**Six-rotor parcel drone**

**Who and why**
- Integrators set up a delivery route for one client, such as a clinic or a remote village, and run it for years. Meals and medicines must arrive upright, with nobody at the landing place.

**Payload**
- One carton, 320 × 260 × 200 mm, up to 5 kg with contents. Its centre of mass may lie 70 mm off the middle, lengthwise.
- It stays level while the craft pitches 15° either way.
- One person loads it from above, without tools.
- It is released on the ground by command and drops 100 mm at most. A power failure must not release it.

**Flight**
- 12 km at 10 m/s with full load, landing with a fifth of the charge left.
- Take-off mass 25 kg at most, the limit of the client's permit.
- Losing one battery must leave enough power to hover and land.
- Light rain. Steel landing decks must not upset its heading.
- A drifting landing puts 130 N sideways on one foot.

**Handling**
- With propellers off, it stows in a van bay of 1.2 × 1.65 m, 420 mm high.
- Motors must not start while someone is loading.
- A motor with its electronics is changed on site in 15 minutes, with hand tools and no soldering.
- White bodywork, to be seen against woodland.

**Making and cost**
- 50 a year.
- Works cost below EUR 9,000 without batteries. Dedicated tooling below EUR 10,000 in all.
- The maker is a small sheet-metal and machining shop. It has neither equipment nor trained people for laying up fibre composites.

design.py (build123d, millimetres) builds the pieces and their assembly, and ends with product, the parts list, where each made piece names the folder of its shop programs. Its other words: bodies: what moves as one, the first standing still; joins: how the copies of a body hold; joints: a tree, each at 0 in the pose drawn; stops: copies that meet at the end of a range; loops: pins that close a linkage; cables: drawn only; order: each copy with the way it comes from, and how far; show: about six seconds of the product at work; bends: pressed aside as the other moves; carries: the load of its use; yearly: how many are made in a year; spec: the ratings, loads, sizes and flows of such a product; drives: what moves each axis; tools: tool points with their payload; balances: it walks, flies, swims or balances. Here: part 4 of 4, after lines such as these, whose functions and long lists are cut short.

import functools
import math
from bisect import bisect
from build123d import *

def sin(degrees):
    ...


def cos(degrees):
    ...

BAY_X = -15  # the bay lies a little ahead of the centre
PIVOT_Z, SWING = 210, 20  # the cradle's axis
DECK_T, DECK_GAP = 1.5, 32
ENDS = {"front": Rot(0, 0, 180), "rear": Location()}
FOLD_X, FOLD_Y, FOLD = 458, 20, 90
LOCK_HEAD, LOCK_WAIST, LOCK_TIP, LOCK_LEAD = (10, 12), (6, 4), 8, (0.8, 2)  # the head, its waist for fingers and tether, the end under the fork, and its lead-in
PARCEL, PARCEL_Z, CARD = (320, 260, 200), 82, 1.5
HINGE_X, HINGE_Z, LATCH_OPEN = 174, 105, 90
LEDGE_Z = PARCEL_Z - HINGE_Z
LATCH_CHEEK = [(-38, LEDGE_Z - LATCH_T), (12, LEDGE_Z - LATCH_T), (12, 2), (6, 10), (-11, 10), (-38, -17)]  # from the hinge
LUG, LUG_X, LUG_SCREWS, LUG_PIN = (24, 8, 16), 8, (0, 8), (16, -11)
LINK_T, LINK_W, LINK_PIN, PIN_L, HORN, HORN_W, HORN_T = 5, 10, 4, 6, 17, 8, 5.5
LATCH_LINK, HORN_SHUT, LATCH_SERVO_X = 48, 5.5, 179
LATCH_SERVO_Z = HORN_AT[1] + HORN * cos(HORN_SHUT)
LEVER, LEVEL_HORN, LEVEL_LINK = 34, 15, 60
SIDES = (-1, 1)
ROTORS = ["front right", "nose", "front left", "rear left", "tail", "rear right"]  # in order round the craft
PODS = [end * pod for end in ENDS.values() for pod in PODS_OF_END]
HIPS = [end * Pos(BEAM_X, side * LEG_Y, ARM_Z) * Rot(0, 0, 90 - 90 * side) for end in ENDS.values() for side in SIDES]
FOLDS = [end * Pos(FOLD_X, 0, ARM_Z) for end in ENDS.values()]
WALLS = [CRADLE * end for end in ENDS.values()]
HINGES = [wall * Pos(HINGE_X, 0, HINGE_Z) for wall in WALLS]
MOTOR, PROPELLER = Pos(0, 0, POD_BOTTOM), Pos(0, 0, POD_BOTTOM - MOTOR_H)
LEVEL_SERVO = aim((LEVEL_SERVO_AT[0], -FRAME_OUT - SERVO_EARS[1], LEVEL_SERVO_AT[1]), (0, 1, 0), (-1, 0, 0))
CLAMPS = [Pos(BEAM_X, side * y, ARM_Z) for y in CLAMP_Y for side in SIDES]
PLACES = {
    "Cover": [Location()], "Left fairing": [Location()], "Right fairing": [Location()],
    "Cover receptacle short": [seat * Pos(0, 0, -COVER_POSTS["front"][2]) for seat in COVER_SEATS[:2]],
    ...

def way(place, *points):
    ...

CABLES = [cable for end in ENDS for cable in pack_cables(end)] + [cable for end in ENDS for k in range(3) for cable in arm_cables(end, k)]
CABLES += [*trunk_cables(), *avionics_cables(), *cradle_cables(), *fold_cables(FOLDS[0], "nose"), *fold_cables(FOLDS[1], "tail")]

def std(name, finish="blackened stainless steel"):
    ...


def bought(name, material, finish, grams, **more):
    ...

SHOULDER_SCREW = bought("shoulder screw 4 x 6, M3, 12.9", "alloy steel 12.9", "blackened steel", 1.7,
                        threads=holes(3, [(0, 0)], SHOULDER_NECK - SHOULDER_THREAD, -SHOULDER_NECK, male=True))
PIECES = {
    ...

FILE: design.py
    "Lock clip": bought("R-clip 1.2 mm, for 4 to 6 mm pin, DIN11024, stainless A2", "spring steel", "stainless steel", 0.5, flexible=True),
    "Horn pin": {**SHOULDER_SCREW, "bought": "shoulder screw 4 x 6, M3, 12.9, extra low head", "grams": 1.3},
    "Lug pin": SHOULDER_SCREW,
    "Latch pin": SHOULDER_SCREW,
    "Link stud": SHOULDER_SCREW,
    "Latch washer": std("ISO7089 M3", "stainless steel"),
    "Arm dowel": std("ISO2338 3x6", "steel"),
    "Clamp dowel": std("ISO2338 3x6", "steel"),
    "Hinge clip": std("DIN6799 4"),
    "Button nut": std("ISO4035 M8x0.75", "steel"),
    "Antenna nut": std("ISO4035 M6x0.75", "brass"),
    "Bridge nut": std("CLINCH M3", "steel"),
    "Modem nut": std("CLINCH M3", "steel"),
    "Socket nut": std("CLINCH M3", "steel"),
    "Stringer nut": std("CLINCH M3", "steel"),
    "Stub stud": std("STUD M3x15"),
    "Sensor stud": std("STUD M3x18"),
    "Splitter stud": std("STUD M3x18"),
    "Bracket stud": std("STUD M3x10"),
    "Stop screw": std("ISO4762 M5x25"),
    "Deck bolt": std("ISO4762 M3x40"),
    "Stringer bolt": std("ISO4762 M3x45"),
    "Stringer screw": std("ISO7380 M3x6"),
    "Mount screw": std("ISO4762 M3x12", "stainless steel"),
    "Key screw": std("ISO4762 M3x5", "stainless steel"),
    "Motor screw": std("ISO7380 M4x8"),
    "Propeller screw": std("ISO7380 M3x16", "stainless steel"),
    "Lid screw": std("ISO7380 M3x6"),
    "Controller screw": std("ISO7380 M3x6"),
    "Socket screw": std("ISO7380 M3x8"),
    "Isolator screw": std("ISO7380 M3x20"),
    "GNSS screw": std("ISO7380 M3x8"),
    "Unit screw": std("ISO7380 M3x6"),
    "Camera screw": std("ISO7380 M3x25"),
    "Bulkhead screw": std("ISO7380 M3x8"),
    "Tray screw": std("ISO7380 M3x10"),
    "Rail screw": std("ISO7380 M3x8"),
    "Lug screw": std("ISO7380 M3x8"),
    "Regulator screw": std("ISO7380 M3x8"),
    "Frame screw": std("ISO7380 M3x10"),
    "Levelling servo screw": std("ISO7380 M3x10"),
    "Board screw": std("ISO7380 M3x12"),
    "Housing screw": std("ISO7380 M3x10"),
    "Leg screw": std("ISO4762 M3x40"),
    "Stay screw": std("TAPPING 2.9x9.5"),
    "Stay top screw": std("TAPPING 2.9x9.5"),
    "Bridge screw": std("ISO7380 M3x8"),
    "Modem screw": std("ISO7380 M3x6"),
    "Servo screw": std("TAPPING 2.9x9.5"),
    "Fairing screw": std("TAPPING 2.9x9.5", "white paint"),
    "Deck nut": std("ISO10511 M3"),
    "Stringer bolt nut": std("ISO10511 M3"),
    "Stub nut": std("ISO10511 M3"),
    "Sensor nut": std("ISO10511 M3"),
    "Splitter nut": std("ISO10511 M3"),
    "Bracket nut": std("ISO10511 M3"),
    "Leg nut": std("ISO10511 M3"),
    "Tray nut": std("ISO10511 M3"),
    "Board nut": std("ISO10511 M3"),
    "Rail nut": std("ISO10511 M3"),
    "Latch nut": std("ISO10511 M3"),
    "Isolator nut": std("ISO10511 M3"),
    "Housing nut": std("CLINCH M3", "steel"),
    "Levelling servo nut": std("ISO10511 M3"),
}


# ---------------------------------------------------------------- bodies, joints and joins
def copies(name, k=0, of=1):
    """The names of a piece's copies, or of the k-th of so many equal shares of them."""
    count = len(PLACES[name]) // of
    return [f"{name}-{n + 1}" for n in range(k * count, (k + 1) * count)]


def shares(names, k=0, of=1):
    return [copy for name in names for copy in copies(name, k, of)]


def pairs(one, other, how):
    """Joins the copies of two pieces that belong together, in their order."""
    ones, others = copies(one), copies(other)
    return [[copy, others[k * len(others) // len(ones)], how] for k, copy in enumerate(ones)]


def deck_nuts(k):
    """The clinch nuts of the k-th upper deck."""
    return copies("Stringer nut", k, 2) + copies("Socket nut")[4 * k:4 * k + 4]


def sensor_share(name, k):
    """The front wall has one sensor, the rear wall two."""
    return copies(name, 0, 3) if k == 0 else copies(name, 1, 3) + copies(name, 2, 3)


def propeller(k):
    return f"Propeller {'anticlockwise' if k % 2 else 'clockwise'}-{k // 2 + 1}"


def point(place, *at):
    return [round(v, 3) for v in way(place, at or (0, 0, 0))[0]]


def heading(place, local):
    return [round(v, 4) + 0.0 for v in way(place, local)[0] - place.position]


def hinge(name, parent, place, axis, limits=None, **more):
    return {"name": name, "type": "hinge", "on": parent, "moves": name, "at": point(place), "axis": heading(place, axis), **({"range": limits} if limits else {}), **more}


def horn_angle(opening):
    """How far a latch servo turns from shut, for the latch to open so far."""
    x, z = LUG_PIN
    dx, dz = HINGE_X + x * cos(opening) - z * sin(opening) - LATCH_SERVO_X, LATCH_SERVO_Z - HINGE_Z - x * sin(opening) - z * cos(opening)
    span = math.hypot(dx, dz)
    return math.degrees(math.atan2(dx, dz) + math.acos((HORN ** 2 + span ** 2 - LATCH_LINK ** 2) / (2 * HORN * span))) - HORN_SHUT


def crank_angle(tilt):
    """How far the levelling servo turns for the cradle to tilt so far."""
    dx, dz = LEVEL_LINK + LEVER * sin(tilt), LEVER * cos(tilt) - LEVER + LEVEL_HORN
    span = math.hypot(dx, dz)
    return math.degrees(math.atan2(dx, dz) - math.acos((LEVEL_HORN ** 2 + span ** 2 - LEVEL_LINK ** 2) / (2 * LEVEL_HORN * span)))


POD_PIECES = ["Motor mount", "Mount screw", "Pod lid", "Lid screw", "Speed controller", "Controller screw", "Position lamp", "Motor base", "Motor windings",
              "Motor bearing", "Motor screw", "Pod grommet", "Key screw", "Bullet plug", "Throttle plug"]

HORN_OPEN = math.floor(horn_angle(LATCH_OPEN))
CRANK = [math.trunc(10 * crank_angle(side * SWING)) / 10 for side in SIDES]
LATCH_LIFT, PARCEL_LIFT, DEAD_CENTRE = 0.5, 0.35, 4.2  # as its horn passes dead centre, a ledge rises by so many degrees at most, and lifts the parcel
LOCK_OUT, CLIP_OUT = DECK_GAP + LOCK_TIP + 2, 30
RPM_PEAK = 4100
LEVEL_UNIT = ["Levelling servo case-1", "Levelling servo horn-1"]
LEDGE_MID = (LATCH_CHEEK[0][0] + PARCEL[0] / 2 - HINGE_X) / 2  # where the parcel bears, from the hinge

BODIES = {
    "frame": [],
    "cradle": shares(["Cradle wall", "Cradle rail", "Rail screw", "Rail nut", "Link lever", "Stop lever", "Stub shaft", "Stub stud", "Stub nut", "Bearing inner ring",
                      "Stop post", "Stop sleeve", "Stop screw", "Link stud", "Servo bracket", "Bracket stud", "Bracket nut", "Servo case", "Servo screw",
                      "Latch pin", "Latch washer", "Latch nut", "Proximity sensor", "Sensor stud", "Sensor nut", "Lead splitter", "Splitter stud", "Splitter nut",
                      "Cradle grommet"]),
    "levelling crank": ["Levelling servo horn-1", "Horn pin-3"], "levelling link": ["Levelling link-1"], "parcel": ["Parcel box-1"],
}
JOINTS = [
    hinge("cradle", "frame", Pos(BAY_X, 0, PIVOT_Z), (0, 1, 0), [-SWING, SWING]),
    hinge("levelling crank", "frame", LEVEL_SERVO, (0, 0, 1), CRANK),
    hinge("levelling link", "levelling crank", PLACES["Horn pin"][2], (0, 0, 1)),
]
LOOPS = [{"between": ["levelling link", "cradle"], "at": point(PLACES["Levelling link"][0]), "axis": [0, 1, 0]}]
DRIVES = [{"joint": "levelling crank", "by": LEVEL_UNIT, "rated": 1.8, "peak": 5.4, "speed": 460}]
STOPS = []
for k, (end, arm) in enumerate(zip(ENDS, ("nose", "tail"))):
    BODIES[f"{arm} arm"] = shares(["Tongue", "Folding arm", "Arm dowel"], k, 2) + shares(POD_PIECES, 3 * k + 1, 6)
    BODIES[f"{arm} lock"], BODIES[f"{arm} clip"] = copies("Lock pin", k, 2), copies("Lock clip", k, 2)
    BODIES[f"{end} latch"] = shares(["Latch", "Latch lug", "Lug screw", "Lug pin", "Latch bush"], k, 2)
    BODIES[f"{end} crank"] = copies("Servo horn", k, 2) + copies("Horn pin", k, 3)
    BODIES[f"{end} link"] = copies("Latch link", k, 2)
    JOINTS += [
        hinge(f"{arm} lock", "frame", PLACES["Lock pin"][k], (0, 0, 1), [0, LOCK_OUT], type="slide", comes_out=True, after={f"{arm} clip": CLIP_OUT}, holds_by="hand"),
        hinge(f"{arm} clip", f"{arm} lock", PLACES["Lock clip"][k], (-1, 0, 0), [0, CLIP_OUT], type="slide", comes_out=True, holds_by=shares(["Lock clip", "Lock pin"], k, 2)),
        hinge(f"{arm} arm", "frame", PLACES["Hinge pin"][k], (0, 0, 1), [0, FOLD], after={f"{arm} clip": CLIP_OUT, f"{arm} lock": LOCK_OUT}),
        hinge(f"{end} latch", "cradle", HINGES[k], (0, -1, 0), [-LATCH_LIFT, LATCH_OPEN]),
        hinge(f"{end} crank", "cradle", PLACES["Servo case"][k], (0, 0, -1), [0, HORN_OPEN]),
        hinge(f"{end} link", f"{end} crank", PLACES["Horn pin"][k], (0, 0, -1)),
    ]
    LOOPS.append({"between": [f"{end} link", f"{end} latch"], "at": point(PLACES["Lug pin"][k]), "axis": [0, 1, 0]})
    DRIVES.append({"joint": f"{end} crank", "by": shares(["Servo case", "Servo horn"], k, 2), "rated": 1.1, "peak": 3.2, "speed": 460})
    STOPS += [{"joint": f"{arm} arm", "at": at, "between": shares(["Tongue", "Fork"], k, 2)} for at in (0, FOLD)]
    STOPS.append({"joint": f"{arm} lock", "at": 0, "between": shares(["Lock pin", "Fork"], k, 2)})
for k, name in enumerate(ROTORS):
    BODIES[f"{name} rotor"] = shares(["Motor bell", "Motor shaft", "Propeller washer", "Propeller screw"], k, 6) + [propeller(k)]
    JOINTS.append(hinge(f"{name} rotor", f"{name} arm" if k % 3 == 1 else "frame", PODS[k] * MOTOR, (0, 0, 1)))
    DRIVES.append({"joint": f"{name} rotor", "by": shares(["Motor base", "Motor bell"], k, 6), "rated": 1.8, "peak": 2.7, "speed": RPM_PEAK * 6})
OPEN = {f"{end} crank": HORN_OPEN for end in ENDS}
# The parcel only rests on the ledges: it is put in from above, and leaves downward.
JOINTS.append(hinge("parcel", "cradle", PLACES["Parcel box"][0], (0, 0, -1), [-PARCEL_LIFT, PARCEL_Z], type="slide", comes_out=True, after=OPEN, holds_by="load"))

UPPER_DECKS = [f"{end.capitalize()} upper deck-1" for end in ENDS]
ARMS = ["Side arm-1", "Folding arm-1", "Side arm-2", "Side arm-3", "Folding arm-2", "Side arm-4"]
JOINS = [
    *[[f"Motor mount-{k + 1}", arm, "clamp"] for k, arm in enumerate(ARMS)], *pairs("Leg bracket", "Side arm", "clamp"),
    *[[half, f"Side arm-{k // (2 * len(CLAMPS)) * 2 + k % 2 + 1}", "clamp"] for k, half in enumerate(copies("Clamp half"))],
    *pairs("Folding arm", "Tongue", "glue"), *pairs("Arm dowel", "Tongue", "press"), *pairs("Hinge clip", "Hinge pin", "snap"),
    *pairs("Upper leg", "Leg bracket", "glue"), *pairs("Lower leg", "Upper leg", "glue"), *pairs("Foot", "Lower leg", "glue"),
    *pairs("Position lamp", "Motor mount", "glue"), *pairs("Pack pad", "Pack tray", "glue"), *pairs("Modem", "Modem housing", "glue"),
    *pairs("Pack strap", "Pack tray", "tie"), *[[strap, pack, "tie"] for k in range(2) for strap in copies("Pack strap", k, 2) for pack in copies("Battery pack", k, 2)],
    *pairs("Arm socket", "Power board", "solder"), *pairs("Signal plug", "Power board", "solder"), *pairs("Link plug", "Power board", "solder"),
    *pairs("Modem plug", "Power board", "solder"),
    *pairs("Cover receptacle short", "Front upper deck", "press"), *pairs("Cover receptacle long", "Rear upper deck", "press"),
    *pairs("Cover grommet", "Cover", "snap"), *pairs("Front gasket", "Front upper deck", "glue"), *pairs("Rear gasket", "Rear upper deck", "glue"),
    ["Grommet-1", "Side frame-1", "snap"], *pairs("Frame trim", "Side frame", "snap"), *pairs("Modem trim", "Rear lower deck", "snap"),
    *pairs("Bulkhead grommet", "Bulkhead", "snap"), *[[copy, "Cradle rail-1", "snap"] for copy in copies("Cradle grommet")],
    *[[copy, deck, how] for k, deck in enumerate(UPPER_DECKS) for how, some in (("snap", copies("Edge trim", k, 2)), ("press", deck_nuts(k))) for copy in some],
    *pairs("Housing nut", "Side frame", "press"), *[[copy, "Side frame-2", "press"] for copy in copies("Socket nut", 4, 5)],
    *pairs("Bridge nut", "Stringer", "press"), *pairs("Modem nut", "Rear lower deck", "press"),
    *pairs("Stub stud", "Cradle rail", "press"), *[[copy, "Cradle rail-1", "press"] for copy in copies("Splitter stud")], *pairs("Bracket stud", "Cradle wall", "press"),
    *[[copy, f"Cradle wall-{k + 1}", "press"] for k in range(2) for copy in sensor_share("Sensor stud", k)],
    *[[copy, f"Clamp half-{k // 2 * 2 * len(CLAMPS) + len(CLAMPS) - 1 + k % 2}", "press"] for k, copy in enumerate(copies("Clamp dowel"))],
    *pairs("Bullet plug", "Speed controller", "press"), *pairs("Throttle plug", "Speed controller", "press"),
    *pairs("Latch bush", "Latch", "press"), *pairs("Pod grommet", "Motor mount", "glue"), *pairs("Fold grommet", "Fork", "glue"),
    *pairs("Stop sleeve", "Stop post", "glue"),
    *pairs("Bearing outer ring", "Bearing housing", "press"), *pairs("Bearing inner ring", "Stub shaft", "press"),
]


# ---------------------------------------------------------------- order of assembly
def place_of(copy):
    name, _, number = copy.rpartition("-")
    return PLACES[name][int(number) - 1]


def fit(names, k=0, of=1, local=(0, 0, 1), travel=20):
    """Steps that bring copies in along one of their own axes; those that come the same way share a step."""
    ways = {}
    for copy in copies(names, k, of) if isinstance(names, str) else names:
        ways.setdefault(tuple(heading(place_of(copy), local)), []).append(copy)
    return [{"put": put, "from": list(side), "travel": travel} for side, put in ways.items()]


def first(*put):
    return {"put": list(put)}


def bring(put, side, travel):
    return {"put": [put] if isinstance(put, str) else put, "from": list(side), "travel": travel}


def group(name, steps):
    return {"group": name, "steps": steps}


ABOVE, BELOW = (0, 0, 1), (0, 0, -1)


def end_steps(k, end):
    """One end of the frame: both decks with all that they carry, and its two side arms."""
    deck, out = f"{end.capitalize()} %s deck-1", heading(ENDS[end], (1, 0, 0))
    board = [first(*copies("Power board", k, 2)), *fit("Signal plug", k, 2), *fit("Modem plug", k, 2), *fit("Link plug", k, 2),
             bring(shares(["Arm socket", "Arm plug"], k, 2), ABOVE, 20)]
    upper = [first(deck % "upper"), *fit(deck_nuts(k)), *fit(("Cover receptacle short", "Cover receptacle long")[k], local=BELOW), *fit("Edge trim", k, 2, travel=10)]
    lower = [first(deck % "lower"), *fit("Pack tray", k, 2, BELOW), *fit("Pack pad", k, 2, travel=50)]
    aside = [group(f"{end} GNSS", [first(*copies("GNSS bridge", k, 2)), *fit("GNSS receiver", k, 2), *fit("GNSS screw", k, 2, travel=40)]),
             group(f"{end} fork", [first(*copies("Fork", k, 2)), *fit("Fold grommet", k, 2, BELOW)]),
             group(f"{end} bulkhead", [first(*copies("Bulkhead", k, 2)), *fit("Bulkhead grommet", k, 2, travel=10)])]
    if end == "front":
        upper += [*fit("Isolator"), *fit("Isolator nut"), *fit("Safety button", local=BELOW, travel=30), *fit("Button nut")]
        lower += [bring(["Control receiver-1", "Telemetry radio-1"], ABOVE, 20), *fit("Camera spacer"), *fit("Nose camera"), *fit("Camera screw", travel=30),
                  *fit("Dipole antenna", local=BELOW), *fit(copies("Antenna nut")[:2])]
    else:
        aside += [group("modem", [first("Modem housing-1"), *fit("Modem", travel=90)])]
        lower += [bring(["Rangefinder-1", "Down camera-1"], ABOVE, 20), *fit("Modem nut"), *fit("Modem trim", travel=10),
                  *fit("Blade antenna", local=BELOW), *fit(["Antenna nut-3"])]
    lower += [*fit("Unit screw", k, 2), *fit("Pack guide", k, 2, travel=40), *fit("Tray screw", k, 2), *fit("Tray nut", k, 2),
              *fit("Board spacer", k, 2), bring(f"@{end} board", ABOVE, 30), *fit("Board screw", k, 2), *fit("Board nut", k, 2),
              bring(copies("Clamp half", 2 * k, 4), ABOVE, 30), *fit("Clamp dowel", k, 2), bring(copies("Side arm", k, 2), ABOVE, 40),
              bring(copies("Clamp half", 2 * k + 1, 4), ABOVE, 30), bring(f"@{end} fork", ABOVE, 50), bring(shares(["Corner block", "End guard"], k, 2), ABOVE, 50),
              bring(f"@{end} top", ABOVE, 70), *fit("Deck bolt", k, 2, travel=50), *fit("Deck nut", k, 2), *fit(f"{end.capitalize()} gasket"),
              bring(shares(["Pack socket", "Pack plug"], k, 2), ABOVE, 20), *fit(copies("Socket holder")[2 * k:2 * k + 2]), *fit(copies("Socket screw")[4 * k:4 * k + 4]),
              bring(f"@{end} bulkhead", [-v for v in out], 20), *fit("Bulkhead screw", k, 2)]
    return [*aside, group(f"{end} board", board), group(f"{end} top", upper), group(f"{end} end", lower)]


def side_steps(k, side):
    steps = [first(*copies("Side frame", k, 2)), *fit("Housing nut", k, 2), *fit("Frame trim", k, 2, travel=10),
             bring(copies("Fairing stay", k, 2), (0, 2 * k - 1, 0), 20), *fit("Stay screw", k, 2)]
    if side == "left":
        steps += [*fit("Grommet", travel=10), *fit("Servo regulator"), *fit("Regulator screw"), bring(LEVEL_UNIT, BELOW, 50), *fit("Levelling servo screw"),
                  *fit("Levelling servo nut")]
    else:
        steps += fit("Socket nut", 4, 5)
    return [group(f"{side} side", steps), group(f"{side} stringer", [first(*copies("Stringer", k, 2)), *fit("Bridge nut", k, 2)]),
            group(f"{side} bearing", [first(*copies("Bearing housing", k, 2)), *fit(shares(["Bearing inner ring", "Bearing outer ring"], k, 2), local=BELOW)])]


def cradle_steps():
    steps = []
    for k, end in enumerate(ENDS):
        out, studs = heading(WALLS[k], (1, 0, 0)), sensor_share("Sensor stud", k) + copies("Bracket stud", k, 2)
        steps += [
            group(f"{end} servo", [first(*copies("Servo bracket", k, 2)), bring(shares(["Servo case", "Servo horn"], k, 2), out, 30),
                                   *fit("Servo screw", k, 2), *fit("Latch link", k, 2), *fit("Horn pin", k, 3)]),
            group(f"{end} latch", [first(*copies("Latch", k, 2)), *fit("Latch bush", k, 2, travel=6), *fit("Latch lug", k, 2, travel=40), *fit("Lug screw", k, 2)]),
            group(f"{end} wall", [first(*copies("Cradle wall", k, 2)), *fit(studs, local=BELOW), *fit(sensor_share("Proximity sensor", k)), *fit(sensor_share("Sensor nut", k)),
                                  bring(f"@{end} latch", BELOW, 40), bring(copies("Latch washer", k, 2), ABOVE, 20), *fit("Latch pin", k, 2), *fit("Latch nut", k, 2),
                                  bring(f"@{end} servo", out, 40), *fit("Bracket nut", k, 2), *fit("Lug pin", k, 2)]),
        ]
    for k, side in enumerate(("left", "right")):
        splitter = [*fit("Splitter stud", local=BELOW), *fit("Lead splitter"), *fit("Splitter nut")] if side == "left" else []
        steps.append(group(f"{side} rail", [first(*copies("Cradle rail", k, 2)), *fit("Stub stud", k, 2, BELOW), *fit(("Link lever", "Stop lever")[k]),
                                            *fit("Stub shaft", k, 2), *fit("Stub nut", k, 2), *splitter]))
    nuts = [{"put": copies("Rail nut", 2 * n + k, 4), "path": [[0, -side * 8, 0], [way * 30, -side * 8, 0]]} for n, side in enumerate(SIDES) for k, way in enumerate(SIDES)]
    return steps + [group("cradle", [first("@left rail"), bring("@front wall", (0, 1, 0), 30), bring("@rear wall", (0, 1, 0), 30),
                                     bring("@right rail", (0, 1, 0), 30), *fit("Rail screw"), *nuts, *fit("Cradle grommet", travel=10)])]


def pod_steps(k, name):
    """The pod goes on its arm open; the arm's lead is pulled through and plugged into the controller, and then the lid is shut."""
    return [group(f"{name} lid", [first(*copies("Pod lid", k, 6)), *fit("Speed controller", k, 6), *fit("Controller screw", k, 6),
                                  *fit(shares(["Bullet plug", "Throttle plug"], k, 6))]),
            group(f"{name} pod", [first(*copies("Motor mount", k, 6)), *fit("Pod grommet", k, 6, BELOW, 60),
                                  {"put": copies("Position lamp", k, 6), "path": [heading(PODS[k], (-10, 0, 0)), heading(PODS[k], (-10, 0, 30))]},
                                  bring(shares(["Motor base", "Motor windings", "Motor bearing", "Motor bell", "Motor shaft"], k, 6), BELOW, 20),
                                  *fit("Motor screw", k, 6, travel=40)]),
            bring(f"@{name} pod", heading(PODS[k], (1, 0, 0)), 60), bring(f"@{name} lid", ABOVE, 30)]


def leg_steps(k):
    return [group(f"leg {k + 1}", [first(*copies("Leg bracket", k, 4)), *fit("Upper leg", k, 4, travel=40), *fit("Lower leg", k, 4, travel=30),
                                   *fit("Foot", k, 4, travel=30)]),
            bring(f"@leg {k + 1}", heading(HIPS[k], (0, 1, 0)), 450)]


def fold_steps(k, arm):
    out = heading(FOLDS[k], (1, 0, 0))
    return [group(f"{arm} arm", [first(*copies("Tongue", k, 2)), *fit("Folding arm", k, 2, travel=60), *fit("Arm dowel", k, 2)]),
            bring(f"@{arm} arm", out, 30), *fit("Hinge pin", k, 2, travel=45), bring(copies("Hinge clip", k, 2), out, 15),
            *fit("Lock pin", k, 2, travel=LOCK_OUT), *fit("Lock clip", k, 2, (-1, 0, 0), CLIP_OUT)]


ORDER = [
    *[step for k, end in enumerate(ENDS) for step in end_steps(k, end)], *side_steps(0, "left"), *side_steps(1, "right"), *cradle_steps(),
    first("@left side"), *[{"put": [f"@{end} end"], "path": [[0, 6, 0], [way * 260, 6, 0]]} for way, end in zip(SIDES, ENDS)],
    bring("@right side", (0, 1, 0), 600), *fit("Frame screw"),
    bring("@cradle", ABOVE, 240), bring("@left bearing", (0, -1, 0), 30), bring("@right bearing", (0, 1, 0), 30), *fit("Housing screw"),
    group("stop", [first("Stop post-1"), *fit("Stop sleeve", travel=30)]), bring("@stop", (0, 1, 0), 40), *fit("Stop screw", travel=40),
    bring("Levelling link-1", BELOW, 30),
    *fit("Link stud", travel=40), *fit(["Horn pin-3"], travel=10),
    bring("@left stringer", ABOVE, 70), bring("@right stringer", ABOVE, 70), *fit("Stringer bolt", travel=50), *fit("Stringer bolt nut"),
    *fit("Stringer screw"), *fit("Stay top screw"),
    bring(["Trunk socket-1", "Trunk plug-1"], (0, 1, 0), 30), *fit("Socket holder", 4, 5), *fit("Socket screw", 4, 5),
    *[step for k in range(4) for step in leg_steps(k)], *fit("Leg screw", travel=45), *fit("Leg nut"), *fold_steps(0, "nose"), *fold_steps(1, "tail"),
    *[step for k, name in enumerate(ROTORS) for step in pod_steps(k, name)], *fit("Key screw"), *fit("Mount screw"), *fit("Lid screw"),
    *fit("Flight controller"), *fit("Isolator screw", travel=30), *[bring(f"@{end} GNSS", ABOVE, 70) for end in ENDS], *fit("Bridge screw"),
    bring("@modem", BELOW, 40), *fit("Modem screw"),
    bring("Left fairing-1", (0, -1, 0), 40), bring("Right fairing-1", (0, 1, 0), 40), *fit("Fairing screw"),
    bring(copies("Battery pack")[::2], ABOVE, 160), bring(copies("Battery pack")[1::2], ABOVE, 100), {"put": copies("Pack strap"), "in_place": "tied"},
    bring("Parcel box-1", ABOVE, 220), group("cover", [first("Cover-1"), *fit("Cover grommet", travel=10), *fit("Cover stud", travel=12)]), bring("@cover", ABOVE, 140),
    bring([propeller(k) for k in range(6)], BELOW, 30), *fit("Propeller washer"), *fit("Propeller screw", travel=30),
]


def spin(turns):
    return {f"{name} rotor": 360 * turns * (1 if k % 2 else -1) for k, name in enumerate(ROTORS)}


product = {
    "name": "Six-rotor parcel delivery drone",
    "yearly": 50,
    "pieces": PIECES,
    "bodies": BODIES,
    "joins": JOINS,
    "joints": JOINTS,
    "stops": STOPS,
    "bends": [shares(["Lock clip", "Lock pin"], k, 2) for k in range(2)],
    "loops": LOOPS,
    "drives": DRIVES,
    "tools": [{"on": "Parcel box-1", "at": [BAY_X, 0, PARCEL_Z + PARCEL[2] / 2], "payload_kg": 5}],
    "balances": True,
    "cables": CABLES,
    "order": ORDER,
    "show": [
        {"move": {**spin(2), "levelling crank": CRANK[1]}, "seconds": 1, "steady": True},
        {"move": {**spin(6), "levelling crank": CRANK[0]}, "seconds": 2, "steady": True},
        {"move": {**spin(8), "levelling crank": 0}, "seconds": 1, "steady": True},
        {"move": {**dict.fromkeys(OPEN, DEAD_CENTRE), "parcel": -PARCEL_LIFT}, "seconds": 0.2},
        {"move": {**OPEN, "parcel": 0}, "seconds": 0.9},
        {"move": {"parcel": PARCEL_Z}, "seconds": 0.8},
    ],
    "carries": [{"on": ["Latch-1", "Latch-2"], "newtons": 49}],
    "spec": {
        "grams": 19600,
        "volts": 44.4, "watts": 2900,
        "loads": [{"on": f"Latch-{k + 1}", "newtons": 75, "way": [0, 0, -1], "at": point(place, LEDGE_MID, 0, LEDGE_Z)} for k, place in enumerate(HINGES)],
    },
}
